We need a folding GPS camera quadcopter with a laser obstacle head, for people buying their first camera drone to take on walks and holidays. It's a cheap product, so count every screw and every minute of assembly. Plan on 60,000 a year. Ready to fly it has to stay under the 250 g class limit. Folded, it must go into a 140 x 170 x 100 mm space in the bag. Open, with the rotors turning, keep it inside a 360 mm square and 100 mm tall.

People will open and fold it by hand, without tools, and the arms have to stay open at full throttle. I want thrust of at least twice the weight. The power budget is a 7.4 V pack and 39 W in steady flight, and buyers will expect 20 minutes in the air. They must be able to swap the pack by hand and charge it from an ordinary USB-C lead. The camera has to go from level to straight down on command. The obstacle sensor must look at every bearing around the craft at least once every two seconds, and it has to be class 1, safe for eyes. It flies outdoors in dry weather and lands on grass and paving.

We're a toy maker and injection moulding is our trade. Assembly is by hand, with small screwdrivers and soldering irons. We have no two-shot presses, and the tool room will take on three tools with side slides at most, so keep the rest straight-pull.

# The design

**1. What the brief fixes**

I size for a take-off mass of 210 g, a weight of 2.06 N. Each rotor carries 0.52 N in hover. At full throttle each gives about 1.2 N, and that force loads the arms and pivots.

**2. Rotors: four direct drives with folding blades**

- The rotor is 129 mm across: two blade pivots 5.5 mm off the axis, with 59 mm from pivot to tip.
- Hover is estimated at 5 mN m and 9,200 rpm. That is 0.005 x 963 rad/s = 4.8 W a rotor, or 19 W at the four shafts. The rest of the 39 W covers losses and electronics.
- At 14,000 rpm thrust rises by (14,000/9,200)² = 2.3. Torque rises to 11.5 mN m and shaft power to 17 W.
- A 25 W outrunner of size 1503 covers this in bursts, as its peak of 3.5 A at 7.4 V is 26 W. Its free speed is 2,700 x 7.4 = 20,000 rpm, so it needs no gear.
- A one-piece rotor loses on folded length. Laid lengthwise on a folded front arm, it would reach 113 mm behind the craft's centre. With the nose 81 mm ahead, that makes 194 mm against 170.
- The blades therefore swing on shoulder screws, and their spin throws them out. They are glass-filled PA6, in two hands.

**3. Arms: two levels, folding past each other**

- A rigid frame 324 mm wide can't go in the bag, so the front arms fold back by 115° and the rear arms forward by 120°.
- Folded, the front bars lie about 28 to 43 mm from the centreline and the rear bars 26 to 37 mm. At one height they would collide.
- The front bell tops therefore stand at z = 52.5 mm and the rear ones at 23.5. This leaves at least 6 mm between the rear blades and the front arm above them.
- The high front arms need legs, and the rear stands on two fins under the belly. The rear arms must fold first, so that the legs can pass.
- Each bar is set to one side of its pivot, so that it folds flat along the body.
- The arms are PC-ABS channels with 1.1 mm walls, open below for a straight draw. ABS covers close them over the leads.

**4. Holding an arm open**

- The arm's eye turns on a post of the lower shell. Thrust bends the joint most on the longer rear arms, by 1.2 x 88.6 = 106 N mm. If the root of the hollow post carried it all, the stress would be 106/6.4 mm³ = 17 MPa, against a yield of about 40 for ABS. The sharp corner at the root, screw preload and fatigue must still be worked out.
- A friction joint loses. With 10 N at 4.5 mm radius and a friction of 0.2, it holds 9 N mm, less than the motor's 11.5.
- Instead a spring presses a 3 mm ball onto a 35° ramp. That gives 10 x tan 35° x 4.5 = 32 N mm onto the stop, and it takes up play.
- The ramps are in an acetal plate under the eye, which is also the bearing shim.

**5. Camera: one driven axis**

- The brief asks for tilt only, so I don't pay for two more axes.
- A 6 mm stepper with a 136:1 gear lies on the tilt axis inside the housing. One step is 18/136 = 0.13°.
- A 10 g camera with its centre a full 12 mm off the axis would need 1.2 mN m. A silicone slip clutch passes about 12, an estimate to be tested. It protects the gear when someone turns the camera by hand.
- The leads leave through a hollow trunnion on the other side. A square corner on its collar stops the camera at level and at straight down.
- Four silicone grommets carry the yoke. I estimate that it rocks at 80 Hz, below the rotors' 153 Hz in hover.

**6. Obstacle head: one laser that turns endlessly**

- Several fixed lasers leave gaps between their beams. A head that swings back and forth at one turn a second revisits its end bearings only every two seconds, right at the limit.
- A four-circuit slip ring inside an 8 mm hollow spindle lets the head run on in one direction.
- A 26:1 stepper and a 16:32 gear pair give 20 x 26 x 2 = 1,040 steps a turn.
- Taking 18 g at 15 mm radius, a start to one turn a second in 0.1 s needs 0.3 mN m. The drive is rated at 3.
- One 8 x 12 x 3.5 ball bearing carries the head.

**7. Battery and body**

- Two pouch cells of 28 x 9 x 55 mm slide in from the tail in an ABS sleeve. A sprung tongue latches 0.95 mm deep in the belly. The thumb presses its ribs, which stand 2 mm proud, and draws the pack out.
- Four motors at 3.5 A draw 14 A. The cells are rated at 20 A.
- The supply contacts are rated at 7 A a blade. Two for each pole would be full with the motors alone, and the electronics add about 1 A, which could overheat them. Each pole therefore has three: at full throttle they carry 15/3 = 5 A each, and together they can take 21 A, more than the cells' 20.
- Two ABS shells, 1.25 mm thick, meet along a stepped seam. Four long screws up through the pivot posts close them, with four more at nose and tail.
- The satellite module and its compass sit in the nose, away from the supply leads. The flight board rests on grommets over the battery bay.

**8. Leads**

- Three motor leads and two lamp leads run through each arm, with an antenna lead as well at the front. They pass round the pivot's sleeve and have a loop of slack beyond it.
- The turret's lead has a service loop, so that the upper shell lifts 85 mm while still plugged in.

**Making**

- Shells, bay, covers, yoke, camera and turret housings: moulded ABS. Only the chin and the nose grille need a slide.
- Arms and legs: moulded PC-ABS. Detent plates and clutch bush: acetal. Turret gears: PA6. Blades: PA6-GF30. Feet: TPE, moulded alone and pushed into the legs, as there is no two-shot press.
- Lenses and head window: polycarbonate. Camera faceplate: acrylic.
- Heat spreader: stamped aluminium. Cell pads: die-cut foam. Blade screws: cold-headed, with rolled threads.
- Bought: motors, steppers, bearings, slip ring, cells, connectors, camera, laser, satellite and video modules.

**Assembly and service**

1. Build each arm: motor, leads, lamp board and cover, the leg on the front ones, then ball, spring and bonded plug.
2. Build the chin with its boards, yoke and camera.
3. Fit the lower shell with grille, lenses, satellite module, detent plates and bay; add chin and flight board.
4. Set the arms on their posts, connect all leads and close the upper shell.
5. Snap on the turret, screw on the blades and push in the pack.

Blades, pack and turret come off from outside. A motor change means opening the shell and soldering.

**Check against the brief**

- Under 250 g: to be tested. The design figure is 210 g, but I estimate that with these wall thicknesses it may reach 234.
- Folded 140 x 170 x 100: met, at about 122 x 148 x 89 mm.
- Open 360 square, 100 tall: met, at 324 x 302 x 89 mm.
- Thrust twice the weight: 2.3 by calculation at 210 g, about 2.1 at 234; to be tested.
- Opening and folding by hand: met, at 32/87 = 0.4 N on the motor plus friction.
- Arms stay open: met against motor torque, 32 N mm against 11.5, if the spring gives 10 N; its coils are still to be sized. Knocks are to be tested.
- 7.4 V: met, with two 3.7 V cells. 39 W: to be tested. At 234 g it may be 39 x (234/210)^1.5 = 46 W, over budget: the mouldings must lose 24 g.
- 20 minutes: missed. 42 g of cells at about 0.19 Wh/g hold 8 Wh, and 8/39 h is 12 minutes. Power grows with weight, so twenty would take some 55 g more cells: 39 x (265/210)^1.5 = 55 W for 20 minutes is 18 Wh, or 97 g. At 265 g that breaks the 250 g limit. I keep the limit. Thrust would also drop to 2.3 x 210/265 = 1.8 times the weight. At 234 g and 46 W the present cells last 8/46 h, or 10 minutes, so I ask the buyer: would 10 minutes a pack do, with a second pack in the box?
- Pack swap by hand: no tool needed, but the plugs' 21 N must be tested against a thumb's grip on the ribs, which may have to grow. USB-C: met, but the port is on the pack's inner end, so the pack comes out to charge.
- Camera from level to straight down: met, with a stop at each end.
- Every bearing within two seconds: one second by the drive; ranging at that speed is to be tested. Class 1: the module is bought as such; its IEC 60825-1 report must hold with the head stopped.
- Three slide tools at most: met, with two.
- Screwdrivers and soldering irons only: missed. The pack's cap is welded by ultrasound, and must be glued or screwed instead.
- Grass and paving: missed on grass over 24 mm, which reaches the rear blades. The pack's ribs clear paving by only 2.6 mm. Legs and fins must grow, within the 100 - 89 = 11 mm left.
- Cheap to make: not costed. I count 71 screws; the parts must be priced and a build timed, to see which screws can go. Moulds and hands for 60,000 a year are to be planned too: each minute is 1,000 hours.

Other weak spots: the vents let rain in. Firmware stops the motors, and pulling the pack is the only hard cut-off. That puts a hand into the 324 - 2 x 129 = 66 mm between turning rotors, so the flight board has a watchdog chip that shuts the motor bridges when the firmware hangs.

The model below has neither a pack for 20 minutes nor fewer screws, and still lacks the lighter mouldings, the glued or screwed cap and the longer legs and fins. The tools wait for the costing and the buyer's answer.

design.py (build123d, millimetres) builds the pieces and their assembly, and ends with product, the parts list, where each made piece names the folder of its shop programs. Its other words: bodies: what moves as one, the first standing still; joins: how the copies of a body hold; joints: a tree, each at 0 in the pose drawn; stops: copies that meet at the end of a range; couples: gears, screws, belts and cables; followers: pushed along until they touch; springs: their two ends; cables: drawn only; order: each copy with the way it comes from, and how far; show: about six seconds of the product at work; limbs: a latch, tab or flap that bends as part of its piece; yearly: how many are made in a year; spec: the ratings, loads, sizes and flows of such a product; drives: what moves each axis; tools: tool points with their payload; balances: it walks, flies, swims or balances. Part 1 of 3:

FILE: design.py
"""Folding GPS camera quadcopter with a laser obstacle head. The nose points to -y; +x is the craft's own left."""
import functools
import math
from typing import NamedTuple

from build123d import *


# ---- Mouldings and their screws
WALL, SHELL = 1.1, 1.25  # in general, and of the two shells
DRAFT = 1
RIB_DRAFT = 0.6
GAP = 0.1
GLUE = 0.08  # play on the diameter of a bonded seat
BIG, SMALL = 1.7, 1.4  # thread-forming screws
PILOT = {BIG: 1.35, SMALL: 1.1}
CLEAR = {BIG: 1.9, SMALL: 1.6}
HEAD_ROOM = {BIG: 3.7, SMALL: 3.1}
BOSS = {BIG: 3.8, SMALL: 3.2}
TOWER = 5.6  # a boss that swallows the screw's head

# ---- Body: the half outline along the seam as x, y, lean above the seam, lean below it
HEAD_LINE = [(0, -81, 22, 30), (8, -80.6, 22, 30), (15, -79.4, 21, 27), (20.5, -77.3, 17, 19), (24.4, -73.6, 12, 10), (27.8, -67.4, 7, 5),
             (31.2, -57.6, 4, 4), (33.3, -45, 3, 5), (33.5, -34, 3, 5), (31.6, -23, 3, 5), (27.7, -16, 3, 4), (23.8, -11, 2.5, 3)]
BACK_LINE = [(21.6, -3, 2.5), (21.4, 12, 2.5), (21.5, 32, 2.5), (21.4, 50, 2.5), (20.2, 60, 4.5), (16, 64.3, 5.5), (8, 66, 5), (0, 66.6, 5)]
BOWL_END = [(20.6, -7.3, 3), (14, -3.5, 3), (0, -2, 3)]
SEAM_FRONT, SEAM_REAR = 44.7, 17.1
SEAM = [(-120, 41.3), (-77.8, 41.3), (-76.2, 43.4), (-63, SEAM_FRONT), (-14, SEAM_FRONT), (10, SEAM_REAR), (110, SEAM_REAR)]  # y, z
CROWN = [(-92, 41.2, 2.5, 0), (-80, 45.6, 2.5, 0), (-68, 49.3, 2.6, 0), (-56, 52.3, 3.2, 0), (-44, 54.3, 4.1, 0), (-32, 55.2, 4.4, 0),
         (-20, 55.4, 4.4, 0), (-8, 55.3, 4.4, 0), (4, 54.8, 4.2, 0.2), (16, 54.1, 3.6, 0.5), (28, 53.2, 3.4, 0.7), (40, 52.2, 3.2, 0.8),
         (52, 51, 3.2, 0.8), (64, 49.5, 3.2, 0.7), (76, 47.7, 3.2, 0.6)]  # y, height, sag in thousandths of x squared, rise of the spine
SPINE = [(0, 1), (4, 1), (8, 0.95), (12, 0.4), (16, 0.03), (20, 0), (24, 0), (28, 0), (32, 0), (36, 0), (40, 0)]  # x, share of that rise
EDGE_RADIUS = 1.2
HOOD = [(-80, 48.3, 1.2, 0), (-68, 51, 2, 0), (-56, 52.9, 4, 0), (-44, 53.8, 5.6, 0), (-32, 53.8, 6, 0)]
BROW_LINE = [(0, -75.2), (9, -74.7), (16, -73.4), (21, -70.4), (24.4, -65.3), (26.6, -58), (27, -50), (21, -40), (0, -37)]
BROW_LEAN = 38
VENTS, VENT_PITCH, VENT_WIDTH, VENT_LENGTH = 15, 2.25, 0.95, 3
HIP = [(0, 1, 0, 2, 20), (12, 2, 11, 3, 20), (19, 6, 17.5, 6.5, 20), (22.2, 14, 19.9, 14, 20.5), (25.5, 20.5, 20.2, 20.5, 21.3), (30, 29.5, 20.2, 29, 22.5),
       (31.9, 38, 20.2, 37.5, 23.6), (31.9, 47, 20.2, 46, 24.4), (30.6, 53, 20, 51, 24.6), (27, 58, 18.6, 55, 24.4), (22.4, 61.4, 16.5, 58, 24.2),
       (15, 63.3, 11, 60, 24), (0, 64, 0, 61, 24)]  # x, y of the foot; x, y where it runs into the back; height of the crest
HIP_SWEEP = [(0.02, -5), (0.07, -2.6), (0.2, -0.9), (0.42, 0.3), (0.66, 1.8), (0.85, 4.4)]  # share of the way in, height over the crest
BOWL_KNEE, BOWL_FLOOR, BOWL_TUCK = 34.8, 32.3, 0.91
KEEL_LINE = [(0, -30, 1), (14, -30, 1), (20.3, -25, 1), (21.2, -16, 1), (21.3, -5, 1), (21.3, 3, 1), (21.4, 9, 1), (22.2, 14, 1), (25.5, 20.5, 0.9), (30, 29.5, 0.8),
             (31.9, 38, 0.8), (31.9, 47, 0.9), (30.6, 53, 1), (27, 58, 1.3), (22.4, 61.4, 1.7), (16, 64.3, 2.2), (8, 66, 2.4), (0, 66.6, 2.4)]  # x, y, how fast it tucks under
BELLY = 4.6
TUCK = [(11, 0.11), (7, 1.3), (BELLY, 3.8)]  # z, inset of the flanks
KEEL_OPEN = -14.5  # behind this the head has no floor
CHIN_TOP = [(-70, BOWL_FLOOR), (-14, BOWL_FLOOR), (0, 13.6), (7, 13.6, 2.5), (7.4, -10)]  # y, z, corner radius
CHIN_FRONT, CHIN_NOSE, CHIN_HALF = -47.6, 18.9, 21.3
FIN_X, FIN_Y = 17.5, 50
NOSE_SCREW, TAIL_SCREW = (20.4, -55), (23.2, 54.8)  # a driver passes the camera
NOSE_SEAT, TAIL_SEAT = 42.3, 14.9
CHIN_SCREWS = [(13.6, -41), (13.6, -20.5)]
GRILLE_LINE = [(13.5, 35.4, 6), (18.6, 38.2, 2), (20, 47)]  # x, z
GRILLE_FOOT, GRILLE_PEG = GRILLE_LINE[0][1], (6, -70.5)
MESH_PITCH, MESH_HOLE, MESH_ROWS = 3.6, (2.4, 1.2), [(37.2, 8), (38.5, 9), (39.8, 10)]
LAMP_AT, LAMP_TURN = (26.2, -68.4), 65
LAMP_LINE = [(-12.4, 47), (-5.5, 38.6, 12), (1.5, 34.6, 4), (7.6, 38.6, 5), (9.6, 47)]  # along the wall, z
LAMP_SCREW, LAMP_FOOT = (22.4, -64.7), 36
GPS_AT, GPS_SCREW = (0, -53, 41), 12.5

# ---- Battery and bay
PACK_HALF, PACK_LOW, PACK_HIGH, PACK_MOUTH, PACK_LENGTH, PACK_WALL = 16.4, 9, 32.8, 58.5, 66.5, 1
PACK_MID, PACK_DRAFT = (PACK_LOW + PACK_HIGH) / 2, 0.55
CELL = (28, 9, 55)
LATCH_LOW, LATCH_ROOT, LATCH_HALF, LATCH_CATCH, LATCH_TIP = 6, 1.6, 4.3, 15, 20.5
LATCH_PRESS = 5  # degrees
BARB_HALF, BARB_LOW, BARB_NOSE = 7.3, 4.9, 6.7  # the barbs catch 0.95 deep, and their ramps end 0.85 above the floor
THUMB_LOW, THUMB_STEP, THUMB_OPENING = 2.6, 0.7, 14  # the thumb pad stands 2 proud of the belly
BAY_HALF, BAY_LOW, BAY_ROOF, BAY_FRONT = 17.1, 16.1, BOWL_FLOOR + SHELL, -8.4
BLADE_PITCH, BLADES_AT, USB_AT = 2.5, 27, 15
CONTACT_SCREW = (13, -12.4)
CONTACT_HALF, CONTACT_BACK, CONTACT_STEP, CONTACT_FOOT = 9.9, BAY_FRONT - 3.7, BAY_FRONT - 1.4, BLADES_AT - 5
PACK_BOARD, PACK_BOARD_AT = (28.6, 19.8, 1.6), 57.2
CELL_AT, PAD, PAD_ROOM = -1, (13, 11, 4.5), 3.2
TAB_LAND, TAB_AT, BOARD_RIB = (6.6, 3.6), (10.2, 3), 11  # for the cells' flat tabs, 6 wide, clear of the battery socket's pins

# ---- Boards
FLIGHT_BOARD, FLIGHT_Y, FLIGHT_Z = (36, 82, 1), 6, 39.2
FLIGHT_SCREWS = [(13.6, -29.5), (13.6, 41.5)]
GROMMET_HOLE, GROMMET_BORE, GROMMET_FREE, GROMMET_LIP, EYELET_WALL = 4, 2.5, 1.2, 1, 0.25  # a lip free, and as its screw squeezes it
FLIGHT_PLUGS = {"satellite": (4.6, -31.5), "video": (-5, -31.5), "turret": (4.6, -25.9), "belly": (-5, -25.9), "tilt": (-4, -20.6), "antenna": (6, 8)}
FRONT_PADS, REAR_PADS, PAD_PITCH, HEADLAMP_PADS, SUPPLY_PADS = (15.8, -19.4), (15.8, 16.6), 4.2, [(11.8, -33.5), (14.4, -33.5)], (13, 7)
LAMP_PADS, BELLY_PLUG, FLOW_PLUG, LASER_PADS, TURRET_PADS = (8.9, 1.2), -25, -36.5, (-7.4, -8), [(6.6, 13.4), (8.6, 13.4)]
LAMP_BOARD, LAMP_BOARD_END, LAMP_LED = (13, 5.2, 0.8), 2.6, 6
BELLY_BOARD, BELLY_Y, BELLY_Z, BELLY_SCREW = (11.6, 35, 1), -26.3, 11.4, 15
FLOW_Y, BUTTON_Y, BUTTON_SLACK, BUTTON_TRAVEL = -31, -19.5, 0.3, 0.25
STATUS_LAMP, STATUS_WINDOW = (2, -14.9), 1.5
VIDEO_Y, VIDEO_Z, VIDEO_SCREW, VIDEO_CHIP = -30.5, 20, 8.4, 1.5
SPREADER = (21.2, 22, 0.8)


class Arm(NamedTuple):
    """A left arm. u runs from the pivot along the arm and v away from the face that folds against the body; heights are from the bell's top."""
    x: float
    y: float
    z: float
    heading: float
    hand: int
    fold: float
    reach: float
    offset: float
    inner: float
    outer: float
    top: float
    root: float
    ramp: tuple
    step: tuple
    bevel: float
    rotor: float
    swing: tuple


FRONT = Arm(26, -37, 52.5, heading=-27.5, hand=-1, fold=115, reach=85.8, offset=11.1, inner=1.8, outer=13.3, top=-5.8, root=-15,
            ramp=(20, 14.4), step=(22, 25), bevel=0.6, rotor=59, swing=(-3, -8.5))
REAR = Arm(25.5, 35, 23.5, heading=29, hand=1, fold=120, reach=88, offset=10.1, inner=2.2, outer=11.8, top=-4.8, root=-13.6,
           ramp=(22.4, 14.6), step=(25.4, 29.4), bevel=1.3, rotor=120, swing=(-1.5, -0.5))
ARMS = [(FRONT, 1), (FRONT, -1), (REAR, 1), (REAR, -1)]
EYE, ELBOW, ROOT_HEIGHT = 5.7, 10.5, 7
POST, SLEEVE, EYE_DECK, FOLD_STOP = 3.9, 6.9, 2, 18.8
POD, POD_BOTTOM, POD_RIM, POD_FLOOR = 10, -18, -8, -10.5
BAR_BOTTOM, COVER_LOW, COVER = -16.2, -16.7, 1.1
COVER_SCREWS, CUP_DEPTH, POD_SCREW = (34, 54), 1.3, 4.2
MOTOR_CIRCLE, MOTOR_SCREWS, WIRE_HOLE = 5, (60, 180, 300), (-3.9, -5.6)
MOTOR_BASE, SCALLOP, MOTOR_PILOT = 14, (7.2, 6.8), 1  # radius and diameter of the foot's three scallops
BALL, BALL_RADIUS, BALL_AT, BALL_LIP, DETENT_SPAN, PLATE, END_FLOAT = 3, 4.5, 10, 2.8, 120, 1.35, 0.15
TRACK_RADIUS, TRACK_DEPTH, RAMP, RAMP_DROP, RAMP_SPARE = 1.56, 0.15, 35, 0.5, 0.25  # at a stop the ball is still on its ramp, and presses the arm home
SPRING_SEAT, SPRING_OUTER, SPRING_WIRE, DETENT_PLUG = 1.16, 2.9, 0.5, (3.6, 1)
BALL_RISE = BALL / 2 - TRACK_DEPTH - RAMP_DROP - END_FLOAT  # of its centre over the arm's underside
SPRING_LENGTH = ROOT_HEIGHT - DETENT_PLUG[1] - BALL_RISE - SPRING_SEAT
LEG_TOP, LEG_END, FOOT = (6.3, 13.5, 3.6), (7.6, 12.2, 2.9), 3  # from the motor's axis: inner face, outer face, half width
LEG_LENGTH = FRONT.z + POD_BOTTOM - FOOT
LEG_SPIGOT = 8

# ---- Rotors
BELL, BLADE_PIVOT, HUB, HUB_HEIGHT, HUB_SEAT, SHOULDER = 19.2, 5.5, 7, 5.4, 3.5, 3
BLADE = [(1.6, -2.7, 4.3, 2.7, 2.9, 1.5), (5.5, -3.5, 5, 4.4, 2.3, 1.4), (10, -4.7, 5.7, 6.2, 1.4, 1.3), (15, -6.1, 5.4, 7.7, 0.7, 1.2),
         (24, -6.6, 4, 8.9, 0.4, 1.15), (35, -5.8, 2.6, 8.6, 0.4, 1.1), (46, -4.6, 1.6, 7.1, 0.4, 1.05), (53, -3.8, 1.2, 5.3, 0.4, 1),
         (57, -3.1, 0.9, 3.4, 0.4, 0.95), (59, -1.6, 0.7, 1.3, 0.5, 0.9)]  # x; y, z of the leading edge; y, z of the trailing edge; thickness
AEROFOIL = [(0, 0), (0.12, 0.7), (0.33, 1), (0.56, 0.9), (0.79, 0.5), (1, 0)]  # share of the way from nose to tail, share of the rise in thickness
BLADE_THIN, BLADE_NOSE, BLADE_TAIL, BLADE_LAND = 0.75, 0.6, 0.6, 0.25  # a round nose, and a tail bevelled to a land; between them thick enough to fill
CAMBER, BLADE_SWING = 0.04, (-135, 127)
PARK = 12  # stowed blades lie along the arm, splayed this far from the body

# ---- Camera: its pieces have their origin on the tilt axis, y up and z forward
TILT_Y, TILT_Z = -64.5, 18
CAMERA_HALF, CAMERA_HIGH, CAMERA_FRONT, CAMERA_BACK, CAMERA_ROUND = 12.8, 10.6, 12, 9.2, 11.2
LENS_AT, FACE_DEPTH = (3.8, -2.9), 1.6
FACE_LINE = [(10.6, 2.6, 1), (-6, 2.6, 1), (-9.3, -4.1, 1), (-6.2, -8.4, 1), (10.6, -8.4, 1)]
LABEL_LINE = [(11, 9.1, 0.8), (-5.2, 9.1, 0.8), (-6.8, 4.7, 0.8), (11, 4.7, 0.8)]
CAMERA_SCREWS = [(6.5, 6), (-4.2, -5.6)]
CHEEK, CHEEK_IN, CHEEK_OUT, CHEEK_SCREW, TRUNNION = 8.6, 13.35, 18.2, 6.2, 5
CHEEK_X = (CHEEK_IN + CHEEK_OUT) / 2
CHEEK_FLAT, CHEEK_RIDGES = 7.5, [(1.2, 7, 9.3, 3), (1.4, -8.1, -6.5, 3)]  # half width, y from and to, half length of the ridge on top and the tab below
YOKE_BACK, YOKE_FRAME, DAMPER = -15.3, 3.5, (8, 4.2)
COLLAR, CHEEK_WALL = 7, 1.2
LENS_BARREL, LENS_HOLDER = 8, 9
CLUTCH_HUB, CLUTCH_LENGTH, CLUTCH_FLANGE = 3.8, 3, 1.2
GEAR_MOTOR, GEAR_SHAFT, GEAR_FLAT, TILT_MOTOR_LENGTH, TURRET_MOTOR_LENGTH = 6, 2, 0.6, 18.5, 16.5

# ---- Turret: its pieces have their origin on the floor under its axis
TURRET_Y, SEAT = -26, 53.9
BASE_HALF, BASE_ARC, BASE_BACK = 15.1, -2.6, 24.8
BASE_CONE = [(SEAT, 0, 0), (60, 0.15, 0.15), (67, 4.2, 3)]  # z, inset of the sides, of the back
BASE_TIER = [(67, 5.9, 5), (70.3, 6.7, 5.8)]
TAB, HOOK = (-3, 8.5), (-1, 6.5)
TURRET_SCREWS, PLUG_Y, PLUG = [(0, -12.8), (9.3, 18.3), (-9.3, 18.3)], -7, (8.4, 2.4, 4.3)
TURRET_BOARD_Z = SEAT + WALL + CUP_DEPTH
MODULE, WHEEL_TEETH, PINION_TEETH, GEAR_Z, GEAR_WIDTH = 0.5, 32, 16, 62.6, 2.5
GEAR_CENTRES = MODULE * (WHEEL_TEETH + PINION_TEETH) / 2 + GAP  # opened up for the scatter of the mouldings
MOTOR_FOOT = GEAR_Z - 0.2 - TURRET_MOTOR_LENGTH
SPINDLE, SPINDLE_TAPER, SPINDLE_KEY, BEARING_OUTER, BEARING_Z, BEARING_WIDTH, INDEX = 8, 0.065, 1.4, 12, 66.8, 3.5, 6.6
SLIP_RING, RING_Z, RING_TANG, RING_TUBE, RING_SLIT = (5.5, 9.6), 58.6, 2, 7.7, 225
RING_TOP = RING_Z + SLIP_RING[1]
HEAD_HALF, HEAD_HIGH, HEAD_SPLIT, HEAD_FRONT, HEAD_BACK, BEZEL = 12, 8.6, 79.7, -7, 16.5, 2.8
LUG_OUT, LUG_LOW, LUG_HIGH, LUG_SCREWS = 16, 73.1, 84.5, [(13.6, 7.2), (-13.6, 3.2)]
RECEIVER, EMITTER, PORT_Y = (3.3, 0, 11.6), (-5.9, -0.8, 3.6), 4.5  # x, height over the split, diameter


# ---- Features
def plate(points):
    """A flat face through (x, y) or (x, y, corner radius)."""
    corners = []
    for before, here, after in zip([points[-1], *points], points, [*points[1:], points[0]]):
        p, radius = Vector(*here[:2]), here[2] if len(here) > 2 else 0
        a, b = (Vector(*before[:2]) - p).normalized(), (Vector(*after[:2]) - p).normalized()
        half = math.radians(a.get_angle(b)) / 2
        corners.append([p + a * (radius / math.tan(half)), p + (a + b).normalized() * (radius / math.sin(half) - radius), p + b * (radius / math.tan(half))] if radius else [p])
    edges = []
    for corner, following in zip(corners, [*corners[1:], corners[0]]):
        edges += [Edge.make_three_point_arc(*corner)] if len(corner) > 1 else []
        edges += [Edge.make_line(corner[-1], following[0])] if (corner[-1] - following[0]).length > 1e-6 else []
    return facing_up(Wire(edges))


def facing_up(wire):
    face = Face(wire)
    return face if face.normal_at().Z > 0 else Face(Wire([edge.reversed(True) for edge in wire.order_edges()[::-1]]))


def both_sides(half):
    return [*half, *((-p[0], *p[1:]) for p in half[::-1] if p[0])]


def pairs(*spots):
    return [(side * x, y) for x, y in spots for side in (1, -1)]


def oblong(x0, x1, y0, y1, radius=0.0):
    return plate([(x0, y0, radius), (x1, y0, radius), (x1, y1, radius), (x0, y1, radius)])


def straight(face, z0, z1):
    return Solid.extrude(face.moved(Pos(0, 0, z0)), (0, 0, z1 - z0))


def tapered(face, z0, z1, draft=DRAFT):
    """The face at z0, narrowing toward z1."""
    solid = Solid.extrude_taper(face, (0, 0, abs(z1 - z0)), draft)
    return (solid if z1 > z0 else solid.mirror(Plane.XY)).moved(Pos(0, 0, z0))


def block(x0, x1, y0, y1, z0, z1):
    return straight(oblong(x0, x1, y0, y1), z0, z1)


def rib(x0, x1, y0, y1, root, tip):
    return tapered(oblong(x0, x1, y0, y1), root, tip, RIB_DRAFT)


def across(profile, x0, x1):
    """A (y, z) profile drawn out along x."""
    return Plane.YZ * straight(plate(profile), x0, x1)


def along(profile, y0, y1):
    """An (x, z) profile drawn out along y."""
    return Plane.XZ * straight(plate(profile), -y1, -y0)


def rod(x, y, z0, z1, d):
    return Solid.make_cylinder(d / 2, abs(z1 - z0), Plane((x, y, min(z0, z1))))


def cone(x, y, z0, z1, d0, d1):
    return Solid.make_cone(d0 / 2, d1 / 2, abs(z1 - z0), Plane((x, y, z0), z_dir=(0, 0, z1 - z0)))


def post(x, y, root, tip, d):
    """A drafted boss or core pin, d across at its tip."""
    return cone(x, y, root, tip, d + 2 * abs(tip - root) * math.tan(math.radians(RIB_DRAFT)), d)


def pilot(x, y, mouth, end, size):
    """The hole for a thread-forming screw, with its lead-in."""
    return post(x, y, mouth, end, PILOT[size] - 0.05).fuse(cone(x, y, mouth, mouth + math.copysign(0.35, end - mouth), PILOT[size] + 0.5, PILOT[size] - 0.1))


def counterbore(x, y, mouth, seat, end, size):
    return post(x, y, mouth, seat, HEAD_ROOM[size]).fuse(post(x, y, end, seat, CLEAR[size] - 0.1))


def shaft_along_x(x0, x1, d, y=0.0):
    return Solid.make_cylinder(d / 2, abs(x1 - x0), Plane((min(x0, x1), y, 0), z_dir=(1, 0, 0)))


def flatted(d, flat, z0, z1):
    """A round with one flat, that far from the axis toward +x."""
    return rod(0, 0, z0, z1, d).cut(block(flat, d, -d, d, min(z0, z1) - 1, max(z0, z1) + 1))


def with_mirror(*solids):
    return [*solids, *(solid.mirror(Plane.YZ) for solid in solids)]


def polar(radius, angle):
    return radius * math.cos(math.radians(angle)), radius * math.sin(math.radians(angle))


def lookup(table, at, column=1):
    a, b = next(((a, b) for a, b in zip(table, table[1:]) if at <= b[0]), table[-2:])
    return a[column] + (b[column] - a[column]) * (at - a[0]) / (b[0] - a[0])


# ---- The skin. With a wall, each of these gives the room inside it.
def moved_in(line, amounts):
    """A half outline, nose to tail, with each point moved inward by its amount."""
    points, out = [Vector(*p[:2]) for p in line], []
    for k, (p, amount) in enumerate(zip(points, amounts)):
        way = (p - points[k - 1]).normalized() + (points[k + 1] - p).normalized() if 0 < k < len(points) - 1 else Vector(-1 if k else 1, 0)
        out.append(p + Vector(-way.Y, way.X).normalized() * amount)
    return out


def ring(line, points, z):
    """A smooth closed section through points and their mirror images, at one height or at one for each."""
    heights = z if isinstance(z, list) else [z] * len(points)
    steps = [0.0]
    for a, b in zip(line, line[1:]):
        steps.append(steps[-1] + math.dist(a[:2], b[:2]))
    speeds = [(points[1] - points[0]).length / steps[1], (points[-1] - points[-2]).length / (steps[-1] - steps[-2])]
    left = Edge.make_spline([Vector(p.X, p.Y, h) for p, h in zip(points, heights)], [(speeds[0], 0, 0), (-speeds[1], 0, 0)], parameters=steps, scale=False)
    right = Edge.make_spline([Vector(-p.X, p.Y, h) for p, h in zip(points, heights)][::-1], [(-speeds[1], 0, 0), (speeds[0], 0, 0)], parameters=[steps[-1] - s for s in steps[::-1]], scale=False)
    return Wire([left, right])


def leaning(line, leans, feet, z, wall):
    """The points at height z of a wall that passes through the line at the heights of feet and leans inward by leans."""
    return moved_in(line, [(z - foot) * math.tan(math.radians(lean)) + wall / math.cos(math.radians(lean)) for lean, foot in zip(leans, feet)])


def vault(rows, wall):
    sections = []
    for y, height, sag, rise in rows:
        arch = [Vector(x, y, height - wall * 1.03 - sag * x * x / 1000 + rise * share) for x, share in both_sides(SPINE[::-1])]
        corners = [arch[-1], Vector(arch[-1].X, y, 0), Vector(arch[0].X, y, 0), arch[0]]
        sections.append(Wire([Edge.make_spline(arch, parameters=list(range(len(arch)))), *(Edge.make_line(a, b) for a, b in zip(corners, corners[1:]))]))
    return Solid.make_loft(sections)


def crown_height(x, y):
    return lookup(CROWN, y) - lookup(CROWN, y, 2) * x * x / 1000


def base_outline(side=0.0, back=0.0):
    r = BASE_HALF - side
    return plate(both_sides([(r, BASE_ARC - r, r), (r, BASE_BACK - back, 2)]))


@functools.cache
def upper_body(wall=0.0):
    line = HEAD_LINE + BACK_LINE
    leans, feet, low = [p[2] for p in line], [lookup(SEAM, p[1]) for p in line], 15 - wall
    with BuildPart() as body:
        add(Solid.make_loft([ring(line, leaning(line, leans, feet, z, wall), z) for z in (low, 58)], ruled=True))
        add(vault(CROWN, wall), mode=Mode.INTERSECT)
        if wall < WALL:
            fillet(body.faces().sort_by(Axis.Z)[-1].edges(), EDGE_RADIUS - wall)
        feet = [crown_height(*p) for p in BROW_LINE]
        brow = Solid.make_loft([ring(BROW_LINE, leaning(BROW_LINE, [BROW_LEAN] * len(feet), feet, z, 1.5 * wall), z) for z in (45.6 - wall, 55)], ruled=True)
        add(brow & vault(HOOD, wall))
        ways = [(Vector(x, y), Vector(x_in, y_in) - Vector(x, y), crest) for x, y, x_in, y_in, crest in HIP]
        swept = lambda share: [foot + way * share + way.normalized() * 1.1 * wall for foot, way, _ in ways]
        add(Solid.make_loft([ring(HIP, swept(0), low - 1), *(ring(HIP, swept(share), [crest + rise - 0.8 * wall for *_, crest in ways]) for share, rise in HIP_SWEEP), ring(HIP, swept(1), 35 - wall)]))
        add(Pos(0, TURRET_Y) * straight(base_outline(-0.2 - wall, -0.2 - wall), SEAT - wall, 60), mode=Mode.SUBTRACT)  # the turret's seat
    return body.part.solid()


@functools.cache
def bowl(wall=0.0):
    """The underside of the head."""
    line = [(x, y, lean) for x, y, _, lean in HEAD_LINE] + BOWL_END
    leans, feet = [-p[2] for p in line], [lookup(SEAM, p[1]) for p in line]
    top, knee, middle = 46 + wall, BOWL_KNEE + 0.4 * wall, Vector(0, FRONT.y)
    floor = [middle + (p - middle) * BOWL_TUCK for p in leaning(line, leans, feet, BOWL_KNEE, 0.4 * wall)]
    return Solid.make_loft([*(ring(line, leaning(line, leans, feet, z, wall), z) for z in (top, knee)), ring(line, floor, BOWL_FLOOR + wall)], ruled=True)


def flank_levels(top, wall):
    """z, inset and tuck of each section of the keel and the chin."""
    (z0, lean), (z1, first), (z2, second) = TUCK
    return [(top, (SEAM_REAR - top) * math.tan(math.radians(DRAFT)) + wall, 0), (z0 + 0.2 * wall, lean + wall, 0), (z1 + 0.6 * wall, wall, first), (z2 + wall, 0.45 * wall, second)]


@functools.cache
def keel(wall=0.0):
    """The waist, hips and tail below the seam."""
    return Solid.make_loft([ring(KEEL_LINE, moved_in(KEEL_LINE, [inset + tuck * p[2] for p in KEEL_LINE]), z) for z, inset, tuck in flank_levels(45.5 + wall, wall)], ruled=True)


@functools.cache
def chin_body(wall=0.0):
    outline = lambda i, j: plate(both_sides([(CHIN_NOSE - i, CHIN_FRONT + j, 4.5 - wall), (CHIN_HALF - i, -16), (CHIN_HALF - i, 12 + wall)])).outer_wire()
    return Solid.make_loft([outline(inset + tuck, inset + 1.4 * tuck).moved(Pos(0, 0, z)) for z, inset, tuck in flank_levels(33 + wall, wall)], ruled=True)


def seam_side(side):
    """All that lies above (1) or below (-1) the seam of the shells."""
    return across([*SEAM, (SEAM[-1][0], 120 * side), (SEAM[0][0], 120 * side)], -80, 80)


def chin_room(gap=0.0):
    return across([*((y - gap, z - gap, *corner) for y, z, *corner in CHIN_TOP), (CHIN_TOP[0][0] - gap, -10 - gap)], -40, 40)


def tail_notch(mouth, end):
    return tapered(oblong(-PACK_HALF - 0.5, PACK_HALF + 0.5, PACK_MOUTH - 3, 120), mouth, end)


def lamp_plane(side=1):
    """Square to a headlamp, with y up."""
    cos, sin = polar(1, LAMP_TURN)
    return Plane((side * LAMP_AT[0], LAMP_AT[1], 0), x_dir=(cos, side * sin, 0), z_dir=(side * sin, -cos, 0))


def lamp_window(gap=0.0):
    return lamp_plane() * straight(facing_up(plate(LAMP_LINE).outer_wire().offset_2d(gap, Kind.INTERSECTION)) if gap else plate(LAMP_LINE), -8, 60 if gap else 8)


def grille_window(gap=0.0):
    return along(both_sides([(p[0] + gap, p[1] - gap, *p[2:]) for p in GRILLE_LINE]), -120, -72.5)


def arm_spot(arm, u, v, folded=False):
    """Where a point of a left arm lies in plan."""
    turn = arm.heading - arm.hand * arm.fold * folded
    return Vector(arm.x, arm.y) + Vector(*polar(u, turn)) + Vector(*polar(v * arm.hand, turn + 90))


def sill(arm):
    return arm.z + arm.root - END_FLOAT - PLATE


def pocket(arm):
    """The notch that an arm swings in; its two ends are the stops."""
    outer, inner = arm.outer + 0.13, arm.inner - 0.13
    land = [(FOLD_STOP, inner), (FOLD_STOP - 1.5, inner - 2.6)] if arm is FRONT else [(ELBOW + 0.1, inner)]
    corners = [arm_spot(arm, 8, outer), arm_spot(arm, 70, outer), *(arm_spot(arm, u, v, True) for u, v in [(45, inner), *land, (4.1, -4.2)]), Vector(arm.x - 3, arm.y)]
    return tapered(plate([(p.X, p.Y) for p in corners]), sill(arm) + 10, sill(arm))


def detent_turn(arm):
    """The way that a left detent plate points: midway between the ball's two places."""
    return arm.heading + arm.hand * (BALL_AT - DETENT_SPAN / 2)


def pack_taper(y):
    """How far each face of the battery has drawn in at y."""
    return (PACK_MOUTH - y) * math.tan(math.radians(PACK_DRAFT))


def motor_well(grow, root, tip):
    """The turret motor's tube, with a way for its leads behind it."""
    r = GEAR_MOTOR / 2 + grow
    return tapered(plate([(-r, GEAR_CENTRES - r, r), (r, GEAR_CENTRES - r, r), (r, GEAR_CENTRES + r + 1.6, r - 0.4), (-r, GEAR_CENTRES + r + 1.6, r - 0.4)]), root, tip, RIB_DRAFT)


def socket_seat():
    """The turret's socket stands on two ledges, between which the plug of its lead passes."""
    x, y = PLUG[0] / 2 + GLUE / 2, PLUG[1] / 2 + GLUE / 2
    return rib(-x - 0.05, x + 0.05, -y - 0.05, y + 0.05, SEAT + 0.5, SEAT - PLUG[2]).fuse(rib(-3.2, 3.2, -1.6, 1.6, SEAT + 0.5, SEAT - PLUG[2] - 1.5)).moved(Pos(0, TURRET_Y + PLUG_Y))


def lamp_fence(root, tip):
    """Lies across the tail of a lamp board, which so can't turn with its screw."""
    return rib(-LAMP_BOARD_END - 1.15, -LAMP_BOARD_END - 0.05, -2.2, 2.2, root, tip)


def lead_notch():
    """Open at the chin's rim, so that the camera's leads are laid in."""
    return rib(-CHEEK_X - 0.8, -CHEEK_X + 1.2, CHIN_FRONT - 1, CHIN_FRONT + 3, BOWL_FLOOR + 1, TILT_Z - 3)


# ---- Body
def make_upper_shell():
    with BuildPart() as room:
        add(upper_body(SHELL))
        add([post(x, arm.y, arm.z + 3, arm.z - 12, POST + 2.3) for arm in (FRONT, REAR) for x in (arm.x, -arm.x)], mode=Mode.SUBTRACT)
        add([post(x, y, 53, 43, BOSS[BIG]) for x, y in pairs(NOSE_SCREW)] + [post(x, y, 30, 16, BOSS[BIG]) for x, y in pairs(TAIL_SCREW)], mode=Mode.SUBTRACT)
        socket_y = TURRET_Y + PLUG_Y
        add(tapered(oblong(-5.7, 5.7, socket_y - 2.7, socket_y + 2.7, 0.8), SEAT - 0.5, SEAT - PLUG[2] - 1), mode=Mode.SUBTRACT)  # collar for the turret's socket
    with BuildPart() as shell:
        add(upper_body())
        add(seam_side(-1), mode=Mode.SUBTRACT)
        add(room.part, mode=Mode.SUBTRACT)
        add(tail_notch(15, PACK_HIGH + 0.2), mode=Mode.SUBTRACT)
        brow = lambda x: lookup(BROW_LINE[:4], abs(x)) - 0.3
        with BuildSketch(Plane.XY.offset(43)):
            with Locations(*[(x, brow(x) + VENT_LENGTH / 2) for x in ((k - VENTS // 2) * VENT_PITCH for k in range(VENTS))]):
                Rectangle(VENT_WIDTH, VENT_LENGTH)
        extrude(amount=10, mode=Mode.SUBTRACT)
        with BuildSketch(Plane.XY.offset(SEAT - 6)):  # for the turret's hooks
            with Locations(*pairs((BASE_HALF - 0.95, TURRET_Y + sum(HOOK) / 2))):
                Rectangle(2.1, HOOK[1] - HOOK[0] + 0.6)
        extrude(amount=7, mode=Mode.SUBTRACT)
        holes = [Pos(0, TURRET_Y) * motor_well(1.6, SEAT + 1, SEAT - 3), socket_seat()]
        for arm, seam, depth in ((FRONT, SEAM_FRONT, 5.8), (REAR, SEAM_REAR, 5)):
            holes += with_mirror(rod(arm.x, arm.y, seam, seam + 0.5, POST + GAP).fuse(pilot(arm.x, arm.y, seam + 0.5, seam + depth, BIG)))
        holes += [post(x, y, 42.5, NOSE_SEAT + 7.2, PILOT[BIG] - 0.05) for x, y in pairs(NOSE_SCREW)] + [pilot(x, y, SEAM_REAR, TAIL_SEAT + 8, BIG) for x, y in pairs(TAIL_SCREW)]
        add(holes, mode=Mode.SUBTRACT)
    return shell.part


def lower_notches():
    floor, lip = BELLY + SHELL + 0.05, PACK_MOUTH - 0.5
    sill_of_barbs = across([(0, 0), (lip, 0), (lip, floor - 0.3), (lip - 0.5, floor), (0, floor)], -12, 12)  # chamfered, to lead the latch in
    latch_way = rib(-BARB_HALF - 1.2, BARB_HALF + 1.2, PACK_MOUTH - 5, 120, PACK_LOW, BELLY - 1).cut(sill_of_barbs)
    return [*with_mirror(pocket(FRONT), pocket(REAR), lamp_window(GAP)), grille_window(GAP), tail_notch(25, PACK_LOW - 0.2), latch_way]


def lower_recesses():
    """x, y, and the height of the seat, of each screw that goes up through the lower shell."""
    return [(x, y, seat) for spot, seat in ((FRONT[:2], sill(FRONT) - 1), (REAR[:2], sill(REAR) - 1), (NOSE_SCREW, NOSE_SEAT), (TAIL_SCREW, TAIL_SEAT)) for x, y in pairs(spot)]


def make_lower_shell():
    floor, deck = BELLY + SHELL, BOWL_FLOOR + SHELL
    with BuildPart() as room:
        add([bowl(SHELL), keel(SHELL) & block(-50, 50, KEEL_OPEN, 80, 0, 60)])
        add([post(x, y, BOWL_FLOOR, 45, TOWER) for x, y in pairs(NOSE_SCREW)] + [post(x, y, BELLY, BAY_LOW, TOWER) for x, y in pairs(TAIL_SCREW)], mode=Mode.SUBTRACT)
        rail = rib(10.4, 11.7, 9, PACK_MOUTH - 4, BELLY, PACK_LOW + 1) & across([(0, 0), (PACK_MOUTH, 0), *((y, PACK_LOW - GAP + pack_taper(y)) for y in (PACK_MOUTH, 0))], 0, BAY_HALF)
        add(with_mirror(rib(BAY_HALF - 0.3, BAY_HALF + 1.1, 12, PACK_MOUTH - 4, BELLY, BAY_LOW), rail), mode=Mode.SUBTRACT)  # battery guides
    with BuildPart() as shell:
        add(keel().cut(chin_room()))
        add(bowl())
        add(seam_side(1), mode=Mode.SUBTRACT)
        add(room.part, mode=Mode.SUBTRACT)
        for notch in lower_notches():
            add(notch, mode=Mode.SUBTRACT)
        bosses = []
        for arm, root, seam in ((FRONT, deck, SEAM_FRONT), (REAR, floor, SEAM_REAR)):  # seat, key and post of each pivot
            key = Pos(arm.x, arm.y) * Rot(0, 0, detent_turn(arm)) * block(-2.8, 0, -0.6, 0.6, sill(arm) - 0.5, sill(arm) + PLATE - 0.2)
            bosses.append(post(arm.x, arm.y, root - 0.3, sill(arm), 6.2).fuse(key, post(arm.x, arm.y, sill(arm), seam + 0.2, POST), cone(arm.x, arm.y, seam + 0.2, seam + 0.5, POST, POST - 0.6)))
        bosses += [post(*CHIN_SCREWS[0], deck - 0.3, deck + 4.4, BOSS[BIG]), post(*LAMP_SCREW, deck - 0.3, LAMP_FOOT, BOSS[SMALL]), post(GPS_SCREW, GPS_AT[1], deck - 0.3, GPS_AT[2], BOSS[SMALL])]
        bosses += [post(*GRILLE_PEG, deck - 0.3, GRILLE_FOOT, 2.8).fuse(post(*GRILLE_PEG, GRILLE_FOOT, GRILLE_FOOT + 2, 1.5))]
        bosses += [Pos(*LAMP_SCREW) * Rot(0, 0, LAMP_TURN) * lamp_fence(deck - 0.3, LAMP_FOOT + WALL + LAMP_BOARD[2])]
        bosses += [tapered(oblong(FIN_X - 0.8, FIN_X + 0.8, FIN_Y - 4, FIN_Y + 4, 0.6), BELLY + 0.3, 0, 2)]
        add(with_mirror(*bosses))
        holes = [counterbore(x, y, min(seat - 2, BELLY - 1 if y > 0 else BOWL_FLOOR - 1), seat, seat + 10.5, BIG) for x, y, seat in lower_recesses()]
        holes += with_mirror(pilot(*CHIN_SCREWS[0], BOWL_FLOOR, deck + 5, BIG), rod(*CHIN_SCREWS[1], BOWL_FLOOR, deck, CLEAR[BIG]),
                             pilot(*LAMP_SCREW, LAMP_FOOT, BOWL_FLOOR, SMALL), pilot(GPS_SCREW, GPS_AT[1], GPS_AT[2], GPS_AT[2] - 4.5, SMALL))
        add(holes, mode=Mode.SUBTRACT)
        with BuildSketch(Plane.XY.offset(BOWL_FLOOR - 1)):  # way for the leads from the chin
            with Locations((0, -33.5)):
                RectangleRounded(16, 19, 2)
        extrude(amount=3, mode=Mode.SUBTRACT)
        with BuildSketch(Plane.XY.offset(BELLY - 1)):  # an opening for thumb and barbs, a slot in which the pad slides out, and the bay's air slots
            with Locations((0, PACK_MOUTH - LATCH_CATCH + 0.2)):
                RectangleRounded(2 * BARB_HALF + 1.4, THUMB_OPENING, 0.5, align=(Align.CENTER, Align.MAX))
            with Locations((0, PACK_MOUTH - LATCH_CATCH / 2)):
                Rectangle(2 * LATCH_HALF + 1.6, LATCH_CATCH + 2)
            with Locations((0, 19)):
                with GridLocations(9, 4, 2, 4):
                    SlotOverall(7, 1.8)
        extrude(amount=2.5, mode=Mode.SUBTRACT)
    return shell.part


def make_chin():
    floor, top, pad = BELLY + WALL, BOWL_FLOOR, TILT_Y - YOKE_BACK + GROMMET_LIP
    dampers = [(x, TILT_Z + z) for x, z in pairs(DAMPER, (DAMPER[0], -DAMPER[1]))]
    with BuildPart() as room:
        add(chin_body(WALL))
        bosses = [post(x, y, BELLY, top, TOWER - 0.2) for x, y in pairs(*CHIN_SCREWS)] + [post(x, y, BELLY, VIDEO_Z, BOSS[SMALL]) for x, y in pairs((VIDEO_SCREW, VIDEO_Y))]
        bosses += [post(0, BELLY_Y + way * BELLY_SCREW, BELLY, BELLY_Z, BOSS[SMALL]) for way in (1, -1)]
        bosses += with_mirror(rib(DAMPER[0] - 1.8, DAMPER[0] + 1.8, CHIN_FRONT - 1, CHIN_FRONT + 4.8, BELLY, TILT_Z + DAMPER[1] + 2))
        add(bosses, mode=Mode.SUBTRACT)
    with BuildPart() as chin:
        add(chin_body())
        add(chin_room(GAP).moved(Pos(0, 0, GAP)), mode=Mode.INTERSECT)
        add([Plane.XZ * post(x, z, -CHIN_FRONT - 0.6, -pad, 6) for x, z in dampers])
        add(room.part, mode=Mode.SUBTRACT)
        holes = [counterbore(x, y, BELLY - 1, top - 1.2, top + 1, BIG) for x, y in pairs(*CHIN_SCREWS)]
        holes += [pilot(x, y, VIDEO_Z, VIDEO_Z - 4.5, SMALL) for x, y in pairs((VIDEO_SCREW, VIDEO_Y))] + [pilot(0, BELLY_Y + way * BELLY_SCREW, BELLY_Z, BELLY_Z - 4.5, SMALL) for way in (1, -1)]
        holes += [Plane.XZ * pilot(x, z, -pad, -pad - 4.3, BIG) for x, z in dampers] + [lead_notch()]
        holes += [cone(0, FLOW_Y, BELLY, floor, 8, 6), rod(0, BUTTON_Y, BELLY, floor, 6.3), rod(*STATUS_LAMP, BELLY, floor, STATUS_WINDOW)]  # downward camera, power button and its lamp
        add(holes, mode=Mode.SUBTRACT)
        with BuildSketch(Plane.XY.offset(BELLY - 1)):  # air inlet for the video board
            with Locations((0, -1)):
                with GridLocations(11, 3.6, 2, 3):
                    SlotOverall(8.5, 1.6)
        extrude(amount=2.5, mode=Mode.SUBTRACT)
    return chin.part


def wall_patch(window):
    return (bowl() & window).cut(bowl(WALL), seam_side(1).moved(Pos(0, 0, -0.05)))


def mesh_holes():
    (w, h), spots = (v / 2 for v in MESH_HOLE), [((k - (count - 1) / 2) * MESH_PITCH, z) for z, count in MESH_ROWS for k in range(count)]
    return [along([(x + w, z), (x, z + h), (x - w, z), (x, z - h)], -85, -74.5) for x, z in spots]


def make_grille():
    with BuildPart() as grille:
        add(wall_patch(grille_window() & block(-30, 30, -90, 0, 0, SEAM[0][1] - 0.08)))
        add(straight(oblong(-8.5, 8.5, -80, GRILLE_PEG[1] + 2.2, 1), GRILLE_FOOT, GRILLE_FOOT + WALL) & bowl(WALL / 2))  # foot
        add([*mesh_holes(), *(rod(x, y, GRILLE_FOOT, GRILLE_FOOT + 2, 1.66) for x, y in pairs(GRILLE_PEG))], mode=Mode.SUBTRACT)
    return grille.part


@functools.cache
def make_left_lamp_lens():
    x, _, z = lamp_plane().to_local_coords(Vector(*LAMP_SCREW))
    with BuildPart() as lens:
        add(lamp_plane().to_local_coords(wall_patch(lamp_window())))
        foot = rib(x - 2.2, x + 2.2, LAMP_FOOT - 0.08, LAMP_FOOT + WALL + 0.08, z + 8, z - 2)  # forked, for the screw
        add(foot & lamp_plane().to_local_coords(bowl(WALL / 2)))
        add(along(both_sides([(CLEAR[SMALL] / 2, z + 0.8, 0.75), (CLEAR[SMALL] / 2 + 0.1, z - 3)]), 30, 40).moved(Pos(x, 0)), mode=Mode.SUBTRACT)
    return lens.part


def other_hand(part, about=Plane.YZ):
    with BuildPart() as piece:
        add(part)
        mirror(about=about, mode=Mode.REPLACE)
    return piece.part


def make_right_lamp_lens():
    return other_hand(make_left_lamp_lens())


def contact_window():
    """The contact block drops in here; the slot in the floor holds its foot against the battery's push and pull."""
    floor = BLADES_AT - 3.5
    slot = rib(-CONTACT_HALF - 2 * GAP, CONTACT_HALF + 2 * GAP, CONTACT_BACK - GAP, CONTACT_STEP + GAP, floor, CONTACT_FOOT - 3 * GAP)
    return rib(-CONTACT_HALF - 0.4, CONTACT_HALF + 0.4, BAY_FRONT - 4, BAY_FRONT + 6, BAY_ROOF + 4, floor).fuse(slot)


def make_battery_bay():
    top, back = BAY_ROOF + WALL, TAIL_SCREW[1] + 2.2
    with BuildPart() as bay:
        add(tapered(oblong(-BAY_HALF - WALL, BAY_HALF + WALL, -15, back), BAY_LOW, top, RIB_DRAFT))
        add(rib(-30, 30, -20, BAY_FRONT - WALL - 0.1, BAY_LOW, top), mode=Mode.SUBTRACT)
        add(straight(plate(both_sides([(9, -23, 1), (9, -33, 2), (17, -33, 2), (17, BAY_FRONT)])), BAY_ROOF, top))
        add(straight(oblong(-TAIL_SCREW[0] - 2.2, TAIL_SCREW[0] + 2.2, back - 4.6, back - 0.2, 2), BAY_LOW, SEAM_REAR))
        add(tapered(oblong(-BAY_HALF, BAY_HALF, BAY_FRONT - 0.2, back + 5), BAY_LOW, BAY_ROOF, RIB_DRAFT), mode=Mode.SUBTRACT)
        add([post(x, y, top, FLIGHT_Z - GROMMET_LIP, 4.4) for x, y in pairs(*FLIGHT_SCREWS)] + [post(x, y, top, top + 3.2, BOSS[BIG]) for x, y in pairs(CHIN_SCREWS[1])])
        side, roof, front = PACK_HALF - pack_taper(0) + 2 * GAP, PACK_HIGH - pack_taper(0) + 2 * GAP, BAY_FRONT - 0.6
        add(with_mirror(tapered(plate([(BAY_HALF + 0.5, 12), (BAY_HALF + 0.1, 12), (side, 0), (side, front), (BAY_HALF + 0.5, front)]), BAY_ROOF + GAP, BAY_LOW, RIB_DRAFT),
                        across([(12, BAY_ROOF + GAP), (0, roof), (front, roof), (front, BAY_ROOF + GAP)], 11.4, 12.6)))  # ramps that lead the battery onto its blades
        add([post(x, y, BAY_ROOF, BAY_ROOF - 2.6, BOSS[SMALL]) for x, y in pairs(CONTACT_SCREW)])
        add(rib(-CONTACT_HALF - 1.7, CONTACT_HALF + 1.7, CONTACT_BACK - 3 * GAP - WALL, front, BAY_ROOF, CONTACT_FOOT - 3 * GAP - WALL))  # pocket for the contact block
        holes = [pilot(x, y, FLIGHT_Z - GROMMET_LIP, BAY_ROOF, BIG) for x, y in pairs(*FLIGHT_SCREWS)] + [pilot(x, y, BAY_ROOF, top + 4, BIG) for x, y in pairs(CHIN_SCREWS[1])]
        holes += [pilot(x, y, top, BAY_ROOF - 3, SMALL) for x, y in pairs(CONTACT_SCREW)] + [rod(x, y, BAY_LOW, SEAM_REAR, CLEAR[BIG]) for x, y in pairs(TAIL_SCREW)]
        add([*holes, contact_window()], mode=Mode.SUBTRACT)
        with BuildSketch(Plane.XY.offset(BAY_ROOF - 1)):
            with Locations((0, 26)):
                with GridLocations(10.5, 16, 2, 3):
                    RectangleRounded(8.5, 13, 2)
        extrude(amount=3, mode=Mode.SUBTRACT)
    return bay.part


def make_power_button():
    with BuildPart() as button:
        with BuildSketch(Plane.XZ):
            Polygon((0, -WALL), (2.8, -WALL), (3, -WALL + 0.2), (3, 0), (4, 0), (4, 1.1), (0, 1.1), align=None)
        revolve(axis=Axis.Z)
    return button.part


# ---- Battery: its pieces have their origin under the mouth of the sleeve, y up and z forward
def pack_section(inset):
    return oblong(-PACK_HALF + inset, PACK_HALF - inset, PACK_LOW + inset, PACK_HIGH - inset, max(1.8 - inset, 0.7))

def make_battery_sleeve():
    with BuildPart() as sleeve:
        add(tapered(pack_section(0), 0, PACK_LENGTH, PACK_DRAFT))
        add(tapered(pack_section(PACK_WALL), 0, PACK_LENGTH - PACK_WALL, PACK_DRAFT), mode=Mode.SUBTRACT)
        stop = PACK_BOARD_AT + PACK_BOARD[2]
        add([rib(x - 1.2, x + 1.2, y - 0.55, y + 0.55, PACK_LENGTH - 0.5, stop) for x, y in pairs((14.2, PACK_MID - 6.5), (14.2, PACK_MID + 6.5))])  # the board rests on these
        add([rib(x - 0.55, x + 0.55, PACK_MID + y - 1.1, PACK_MID + y + 1.1, PACK_LENGTH - 0.5, stop) for x, y in pairs((BOARD_RIB, 9.9), (BOARD_RIB, -9.9))])  # and, close to the pad, on these
        with BuildSketch(Plane.XY.offset(PACK_LENGTH)):
            with Locations((0, BLADES_AT)):
                RectangleRounded(19.4, 6.2, 0.5)
            with Locations((0, USB_AT)):
                SlotOverall(9.2, 3.5)  # steadies the USB-C receptacle, 8.94 x 3.26 outside
        extrude(amount=-PACK_WALL, mode=Mode.SUBTRACT)
    return sleeve.part


def pack_end(wall):
    """What lies inside the tail's skin, between the hips."""
    sections = []
    for height, set_in in ((PACK_LOW - 0.5, 1.9), (11, 0.15), (SEAM_REAR, 0), (PACK_HIGH + 0.5, 1.4)):
        arch = [Vector(x, height, PACK_MOUTH - y + set_in + wall) for x, y in ((-18, 63.5), BACK_LINE[-1][:2], (18, 63.5))]
        corners = [arch[-1], Vector(18, height, 8), Vector(-18, height, 8), arch[0]]
        sections.append(Wire([Edge.make_three_point_arc(*arch), *(Edge.make_line(a, b) for a, b in zip(corners, corners[1:]))]))
    return Solid.make_loft(sections, ruled=True)


def latch_strip(x, half):
    """A strip along the latch, drafted both ways from the catch."""
    return rib(x - half, x + half, -10, 20, LATCH_CATCH, LATCH_TIP + 1).fuse(rib(x - half, x + half, -10, 20, LATCH_CATCH, -5))


def latch_back(z):
    return LATCH_LOW + LATCH_ROOT - 0.015 * z


def latch():
    """A tongue under the pack with a barb at each side of its tip. The thumb presses three stepped ribs between them, and draws the pack out by their steps."""
    low, catch, tip = LATCH_LOW, LATCH_CATCH, LATCH_TIP
    tongue = [(PACK_LOW + 0.5, 0), (latch_back(0), 0), (latch_back(tip), tip), (low - 0.1, tip), (low - 0.2, catch), (low, -1.2), (PACK_LOW + 0.5, -3.4)]
    barb = [(latch_back(catch), catch), (latch_back(tip), tip), (BARB_NOSE, tip), (BARB_LOW + 0.05, catch + 1), (BARB_LOW, catch)]
    tread = (tip - catch - 0.3) / 4
    steps = [corner for k in range(4) for corner in ((THUMB_LOW + k * THUMB_STEP, catch + k * tread), (THUMB_LOW + k * THUMB_STEP + 0.05, catch + (k + 1) * tread))]
    pad = [(low + 0.3, catch - 5), *steps, (low + 0.3, tip - 0.3)]
    return [across(tongue, -9, 9) & latch_strip(0, LATCH_HALF), *with_mirror(across(barb, LATCH_HALF - 0.5, 9) & latch_strip(0, BARB_HALF)),
            *(across(pad, -9, 9) & latch_strip(x, 0.8) for x in (-2.9, 0, 2.9))]


def make_battery_cap():
    with BuildPart() as cap:
        add(tapered(pack_section(0), 0, -10) & pack_end(0))
        add(straight(pack_section(PACK_WALL + 0.05), 0, 1.5))  # spigot for the ultrasonic weld, whose energy director is left off
        add(tapered(pack_section(PACK_WALL + 1), 1.6, -10) & pack_end(WALL), mode=Mode.SUBTRACT)
        add([rib(x - 0.5, x + 0.5, PACK_LOW + 1, PACK_HIGH - 1, -9, CELL_AT - PAD_ROOM) & pack_end(WALL / 2) for x in (-6.6, -3.3, 0, 3.3, 6.6)])  # the cells' pad bears on these
        add(latch())
    return cap.part


def make_cell_pad():
    with BuildPart() as pad:
        with BuildSketch():
            RectangleRounded(*PAD[:2], 2)
        extrude(amount=PAD[2])
    return pad.part


# ---- Arms: their pieces have their origin on the pivot's axis, level with the bell's top
def arm_outline(arm, wall):
    eye, pod, inner, outer = EYE - wall, POD - wall, arm.inner + wall, arm.outer - wall
    elbows = [Vector(ELBOW - 0.4 * wall, inner), Vector(ELBOW + 0.5 * wall, outer)]
    touch = [Vector(*polar(eye, math.degrees(math.atan2(p.Y, p.X) + way * math.acos(eye / p.length)))) for p, way in zip(elbows, (-1, 1))]
    ends = [Vector(arm.reach - math.sqrt(pod**2 - (v - arm.offset) ** 2), v) for v in (inner, outer)]
    face = facing_up(Wire([Edge.make_line(touch[0], elbows[0]), Edge.make_line(elbows[0], ends[0]), Edge.make_three_point_arc(ends[0], (arm.reach + pod, arm.offset), ends[1]),
                           Edge.make_line(ends[1], elbows[1]), Edge.make_line(elbows[1], touch[1]), Edge.make_three_point_arc(touch[1], (-eye, 0), touch[0])]))
    return face.fillet_2d(2.5 + wall, [v for v in face.vertices() if v.X > arm.reach / 2])


def arm_profile(arm, low):
    """The underside of root and bar, as u, z."""
    return [(-40, arm.root), (arm.step[0], arm.root), (arm.step[1], low)]


def under_arm(arm):
    return along([*arm_profile(arm, BAR_BOTTOM), (arm.reach - 16, BAR_BOTTOM), (arm.reach - 8, POD_BOTTOM), (140, POD_BOTTOM), (140, -60), (-40, -60)], -60, 60)


def arm_body(arm, wall=0.0):
    deck = arm.root + ROOT_HEIGHT - wall
    foot = Vector(arm.ramp[0], arm.inner)
    line = (Vector(arm.ramp[1], arm.outer) - foot).normalized()
    seat = MOTOR_BASE / 2 + GAP  # pilot for the motor's foot
    well = [(0, POD_FLOOR), (seat, POD_FLOOR), (seat + 0.25, POD_FLOOR + MOTOR_PILOT), (8.65, POD_FLOOR + MOTOR_PILOT), (8.7, POD_RIM), (POD + 0.2, POD_RIM), (POD + 5.2, POD_RIM + 6)]
    if wall:
        well = [(0, POD_FLOOR - wall), (POD - 0.2 + wall / 2, POD_FLOOR - wall), (POD - 0.1 + wall / 2, POD_RIM - 1.3 * wall), (POD + 5.2 + 1.5 * wall, POD_RIM + 6)]
    with BuildPart() as body:
        add(tapered(arm_outline(arm, wall), POD_BOTTOM - 0.5 - wall, arm.top - wall))
        bevel = arm.bevel + 0.1 + 1.4 * wall
        add([across([(v - way * 3, arm.top - bevel - 3), (v + way * (bevel + 1), arm.top + 1), (v - way * 3, arm.top + 1)], ELBOW, arm.reach - 9 * (wall > 0)) & block(0, 140, -9, 30, arm.top - bevel - 0.5, 0)
             for v, way in ((arm.inner, 1), (arm.outer, -1))], mode=Mode.SUBTRACT)
        ramp = plate([(-45, deck), (0.25 * wall, deck), (8 + 0.25 * wall, deck + 4), (8, deck + 9), (-45, deck + 9)])
        add(Plane(foot, x_dir=(line.Y, -line.X, 0), z_dir=-line) * straight(ramp, -30, 30), mode=Mode.SUBTRACT)
        add(Pos(arm.reach, arm.offset) * Solid.revolve(Plane.XZ * plate([*well, (0, POD_RIM + 6)]), 360, Axis.Z).rotate(Axis.Z, 100), mode=Mode.SUBTRACT)
    return body.part.solid()


def eye_notch(arm):
    """Where the wires leave the eye."""
    return tapered(plate([polar(4.4, 135), polar(45, 140), polar(45, 215), polar(4.4, 220), polar(4.2, 180)]), arm.root - 1, arm.root + ROOT_HEIGHT - EYE_DECK - 0.2)


def leg_section(sizes, inset=0.0):
    inner, outer, half = sizes
    return oblong(inner + inset, outer - inset, -half + inset, half - inset, 0.4 if inset else 0.8)


def leg_spigot():
    """A square tube that reaches from the motor's floor down into the leg."""
    inner, half = LEG_TOP[0] + WALL + GAP, LEG_TOP[2] - WALL - GAP
    return (leg_body(WALL + GAP) & block(0, 20, -9, 9, -LEG_SPIGOT, 0)).moved(Pos(0, 0, POD_BOTTOM)).fuse(rib(inner - 0.2, POD - 0.4, -half - 0.2, half + 0.2, POD_FLOOR - 0.3, POD_BOTTOM))


def antenna_way():
    """The spigot's bore, and the slit from it into the pod."""
    middle, mouth = (LEG_TOP[0] + LEG_TOP[1]) / 2, POD_BOTTOM - LEG_SPIGOT
    return post(middle, 0, mouth, POD_BOTTOM + 3.6, 1.8).fuse(rib(LEG_TOP[0], middle, -0.65, 0.65, mouth, POD_BOTTOM + 3.6))


def haunches(arm):
    """Thicker side walls where the root bends most and meets its stops, and a thicker deck over the eye."""
    inner, outer, full, end = arm.inner + WALL - GAP, arm.outer - WALL + GAP, 23, 30
    sides = [[(0, 0), (-7, -8), (end, -8), (end, inner), (full, inner + 2.1), (ELBOW - 1.2, inner + 2.1), (5.5, 1.5)],
             [(4.5, 20), (4.5, outer - 2.6), (ELBOW + 1, outer - 1.3), (full, outer - 1.3), (end, outer), (end, 20)]]
    deck = along([(-9, 0), *((u, arm.root + ROOT_HEIGHT - depth) for u, depth in ((-9, EYE_DECK), (5, EYE_DECK), (9.5, WALL - GAP))), (9.5, 0)], -9, 20)
    return [deck, *(tapered(plate(side), arm.top, arm.root + COVER + GAP, RIB_DRAFT) for side in sides)]


def ball_bore(arm):
    """Filled from above; its lip keeps the ball in, and a plug the spring."""
    deck, (plug, thick) = arm.root + ROOT_HEIGHT, DETENT_PLUG
    bore = [(0, arm.root - 1), (BALL_LIP / 2, arm.root - 1), (BALL_LIP / 2, arm.root), (BALL / 2 + 0.03, arm.root + 0.3), (BALL / 2 + 0.09, deck - thick),
            ((plug + GLUE) / 2, deck - thick), ((plug + GLUE) / 2 + 0.02, deck + 1), (0, deck + 1)]
    return Pos(*polar(BALL_RADIUS, BALL_AT)) * Solid.revolve(Plane.XZ * plate(bore), 360, Axis.Z)


def cover_screws(arm):
    return [(u, (arm.inner + arm.outer) / 2) for u in COVER_SCREWS]


def arm_piece(arm):
    deck, under_floor, motor = arm.root + ROOT_HEIGHT, POD_FLOOR - WALL, Pos(arm.reach, arm.offset)
    ball, pod_screw = polar(BALL_RADIUS, BALL_AT), (arm.reach + POD_SCREW, arm.offset)
    boss_ends = [COVER_LOW + CUP_DEPTH + COVER + extra for extra in (0, LAMP_BOARD[2])]
    with BuildPart() as room:
        add(arm_body(arm, WALL))
        bosses = [post(0, 0, deck, arm.root - 0.1, SLEEVE), post(*ball, deck, arm.root - 0.1, BALL + 2.3), post(*pod_screw, POD_FLOOR, COVER_LOW + COVER, BOSS[BIG] - 0.3)]
        add(bosses + [post(u, v, arm.top, end, BOSS[SMALL]) for (u, v), end in zip(cover_screws(arm), boss_ends)], mode=Mode.SUBTRACT)
        add(haunches(arm), mode=Mode.SUBTRACT)
    with BuildPart() as piece:
        add(arm_body(arm))
        if arm is FRONT:  # the bracket that carries the leg
            nose = LEG_TOP[1]
            bracket = tapered(plate([(8.2, -4.9), (nose, -LEG_TOP[2], 0.8), (nose, LEG_TOP[2], 0.8), (8.2, 4.9)]), POD_BOTTOM, POD_RIM - 0.3).cut(rod(0, 0, -30, 0, 2 * POD - 1.2))
            bracket = bracket.cut(along([(nose + 1, POD_BOTTOM + 2.9), (nose + 1, 0), (8.6, 0), (8.6, POD_RIM + 0.9)], -9, 9))
            add(motor * bracket.cut(tapered(oblong(POD, nose + 2, -2.5, 2.5, 0.3), POD_RIM + 1, POD_BOTTOM + 4.7)))
        add(under_arm(arm), mode=Mode.SUBTRACT)
        add(room.part, mode=Mode.SUBTRACT)
        add(rod(0, 0, deck - 0.5, deck + 2 * GAP, POST + 2.2))  # the spring holds this collar against the upper shell
        add(motor * (cone(*polar(SCALLOP[0], 120), POD_FLOOR - 0.2, POD_FLOOR + MOTOR_PILOT, SCALLOP[1] - 0.1, SCALLOP[1] - 0.7) & rod(0, 0, -20, 0, MOTOR_BASE + 2)))  # clocks the motor
        if arm is FRONT:
            add(motor * leg_spigot())
            add(motor * antenna_way(), mode=Mode.SUBTRACT)
        holes = [post(0, 0, arm.root - 1, deck + 0.3, POST + 0.2).fuse(cone(0, 0, arm.root, arm.root + 0.3, POST + 0.7, POST + 0.2)), ball_bore(arm), eye_notch(arm)]
        holes += [pilot(u, v, end, end + 4.5, SMALL) for (u, v), end in zip(cover_screws(arm), boss_ends)] + [pilot(*pod_screw, COVER_LOW + COVER, POD_FLOOR, BIG)]
        holes += [motor * rod(*spot, under_floor, POD_FLOOR + MOTOR_PILOT, d) for spot, d in [*((polar(MOTOR_CIRCLE, a), 1.8) for a in MOTOR_SCREWS), (WIRE_HOLE, 3), ((0, 0), 3)]]
        add(holes, mode=Mode.SUBTRACT)
    return piece.part
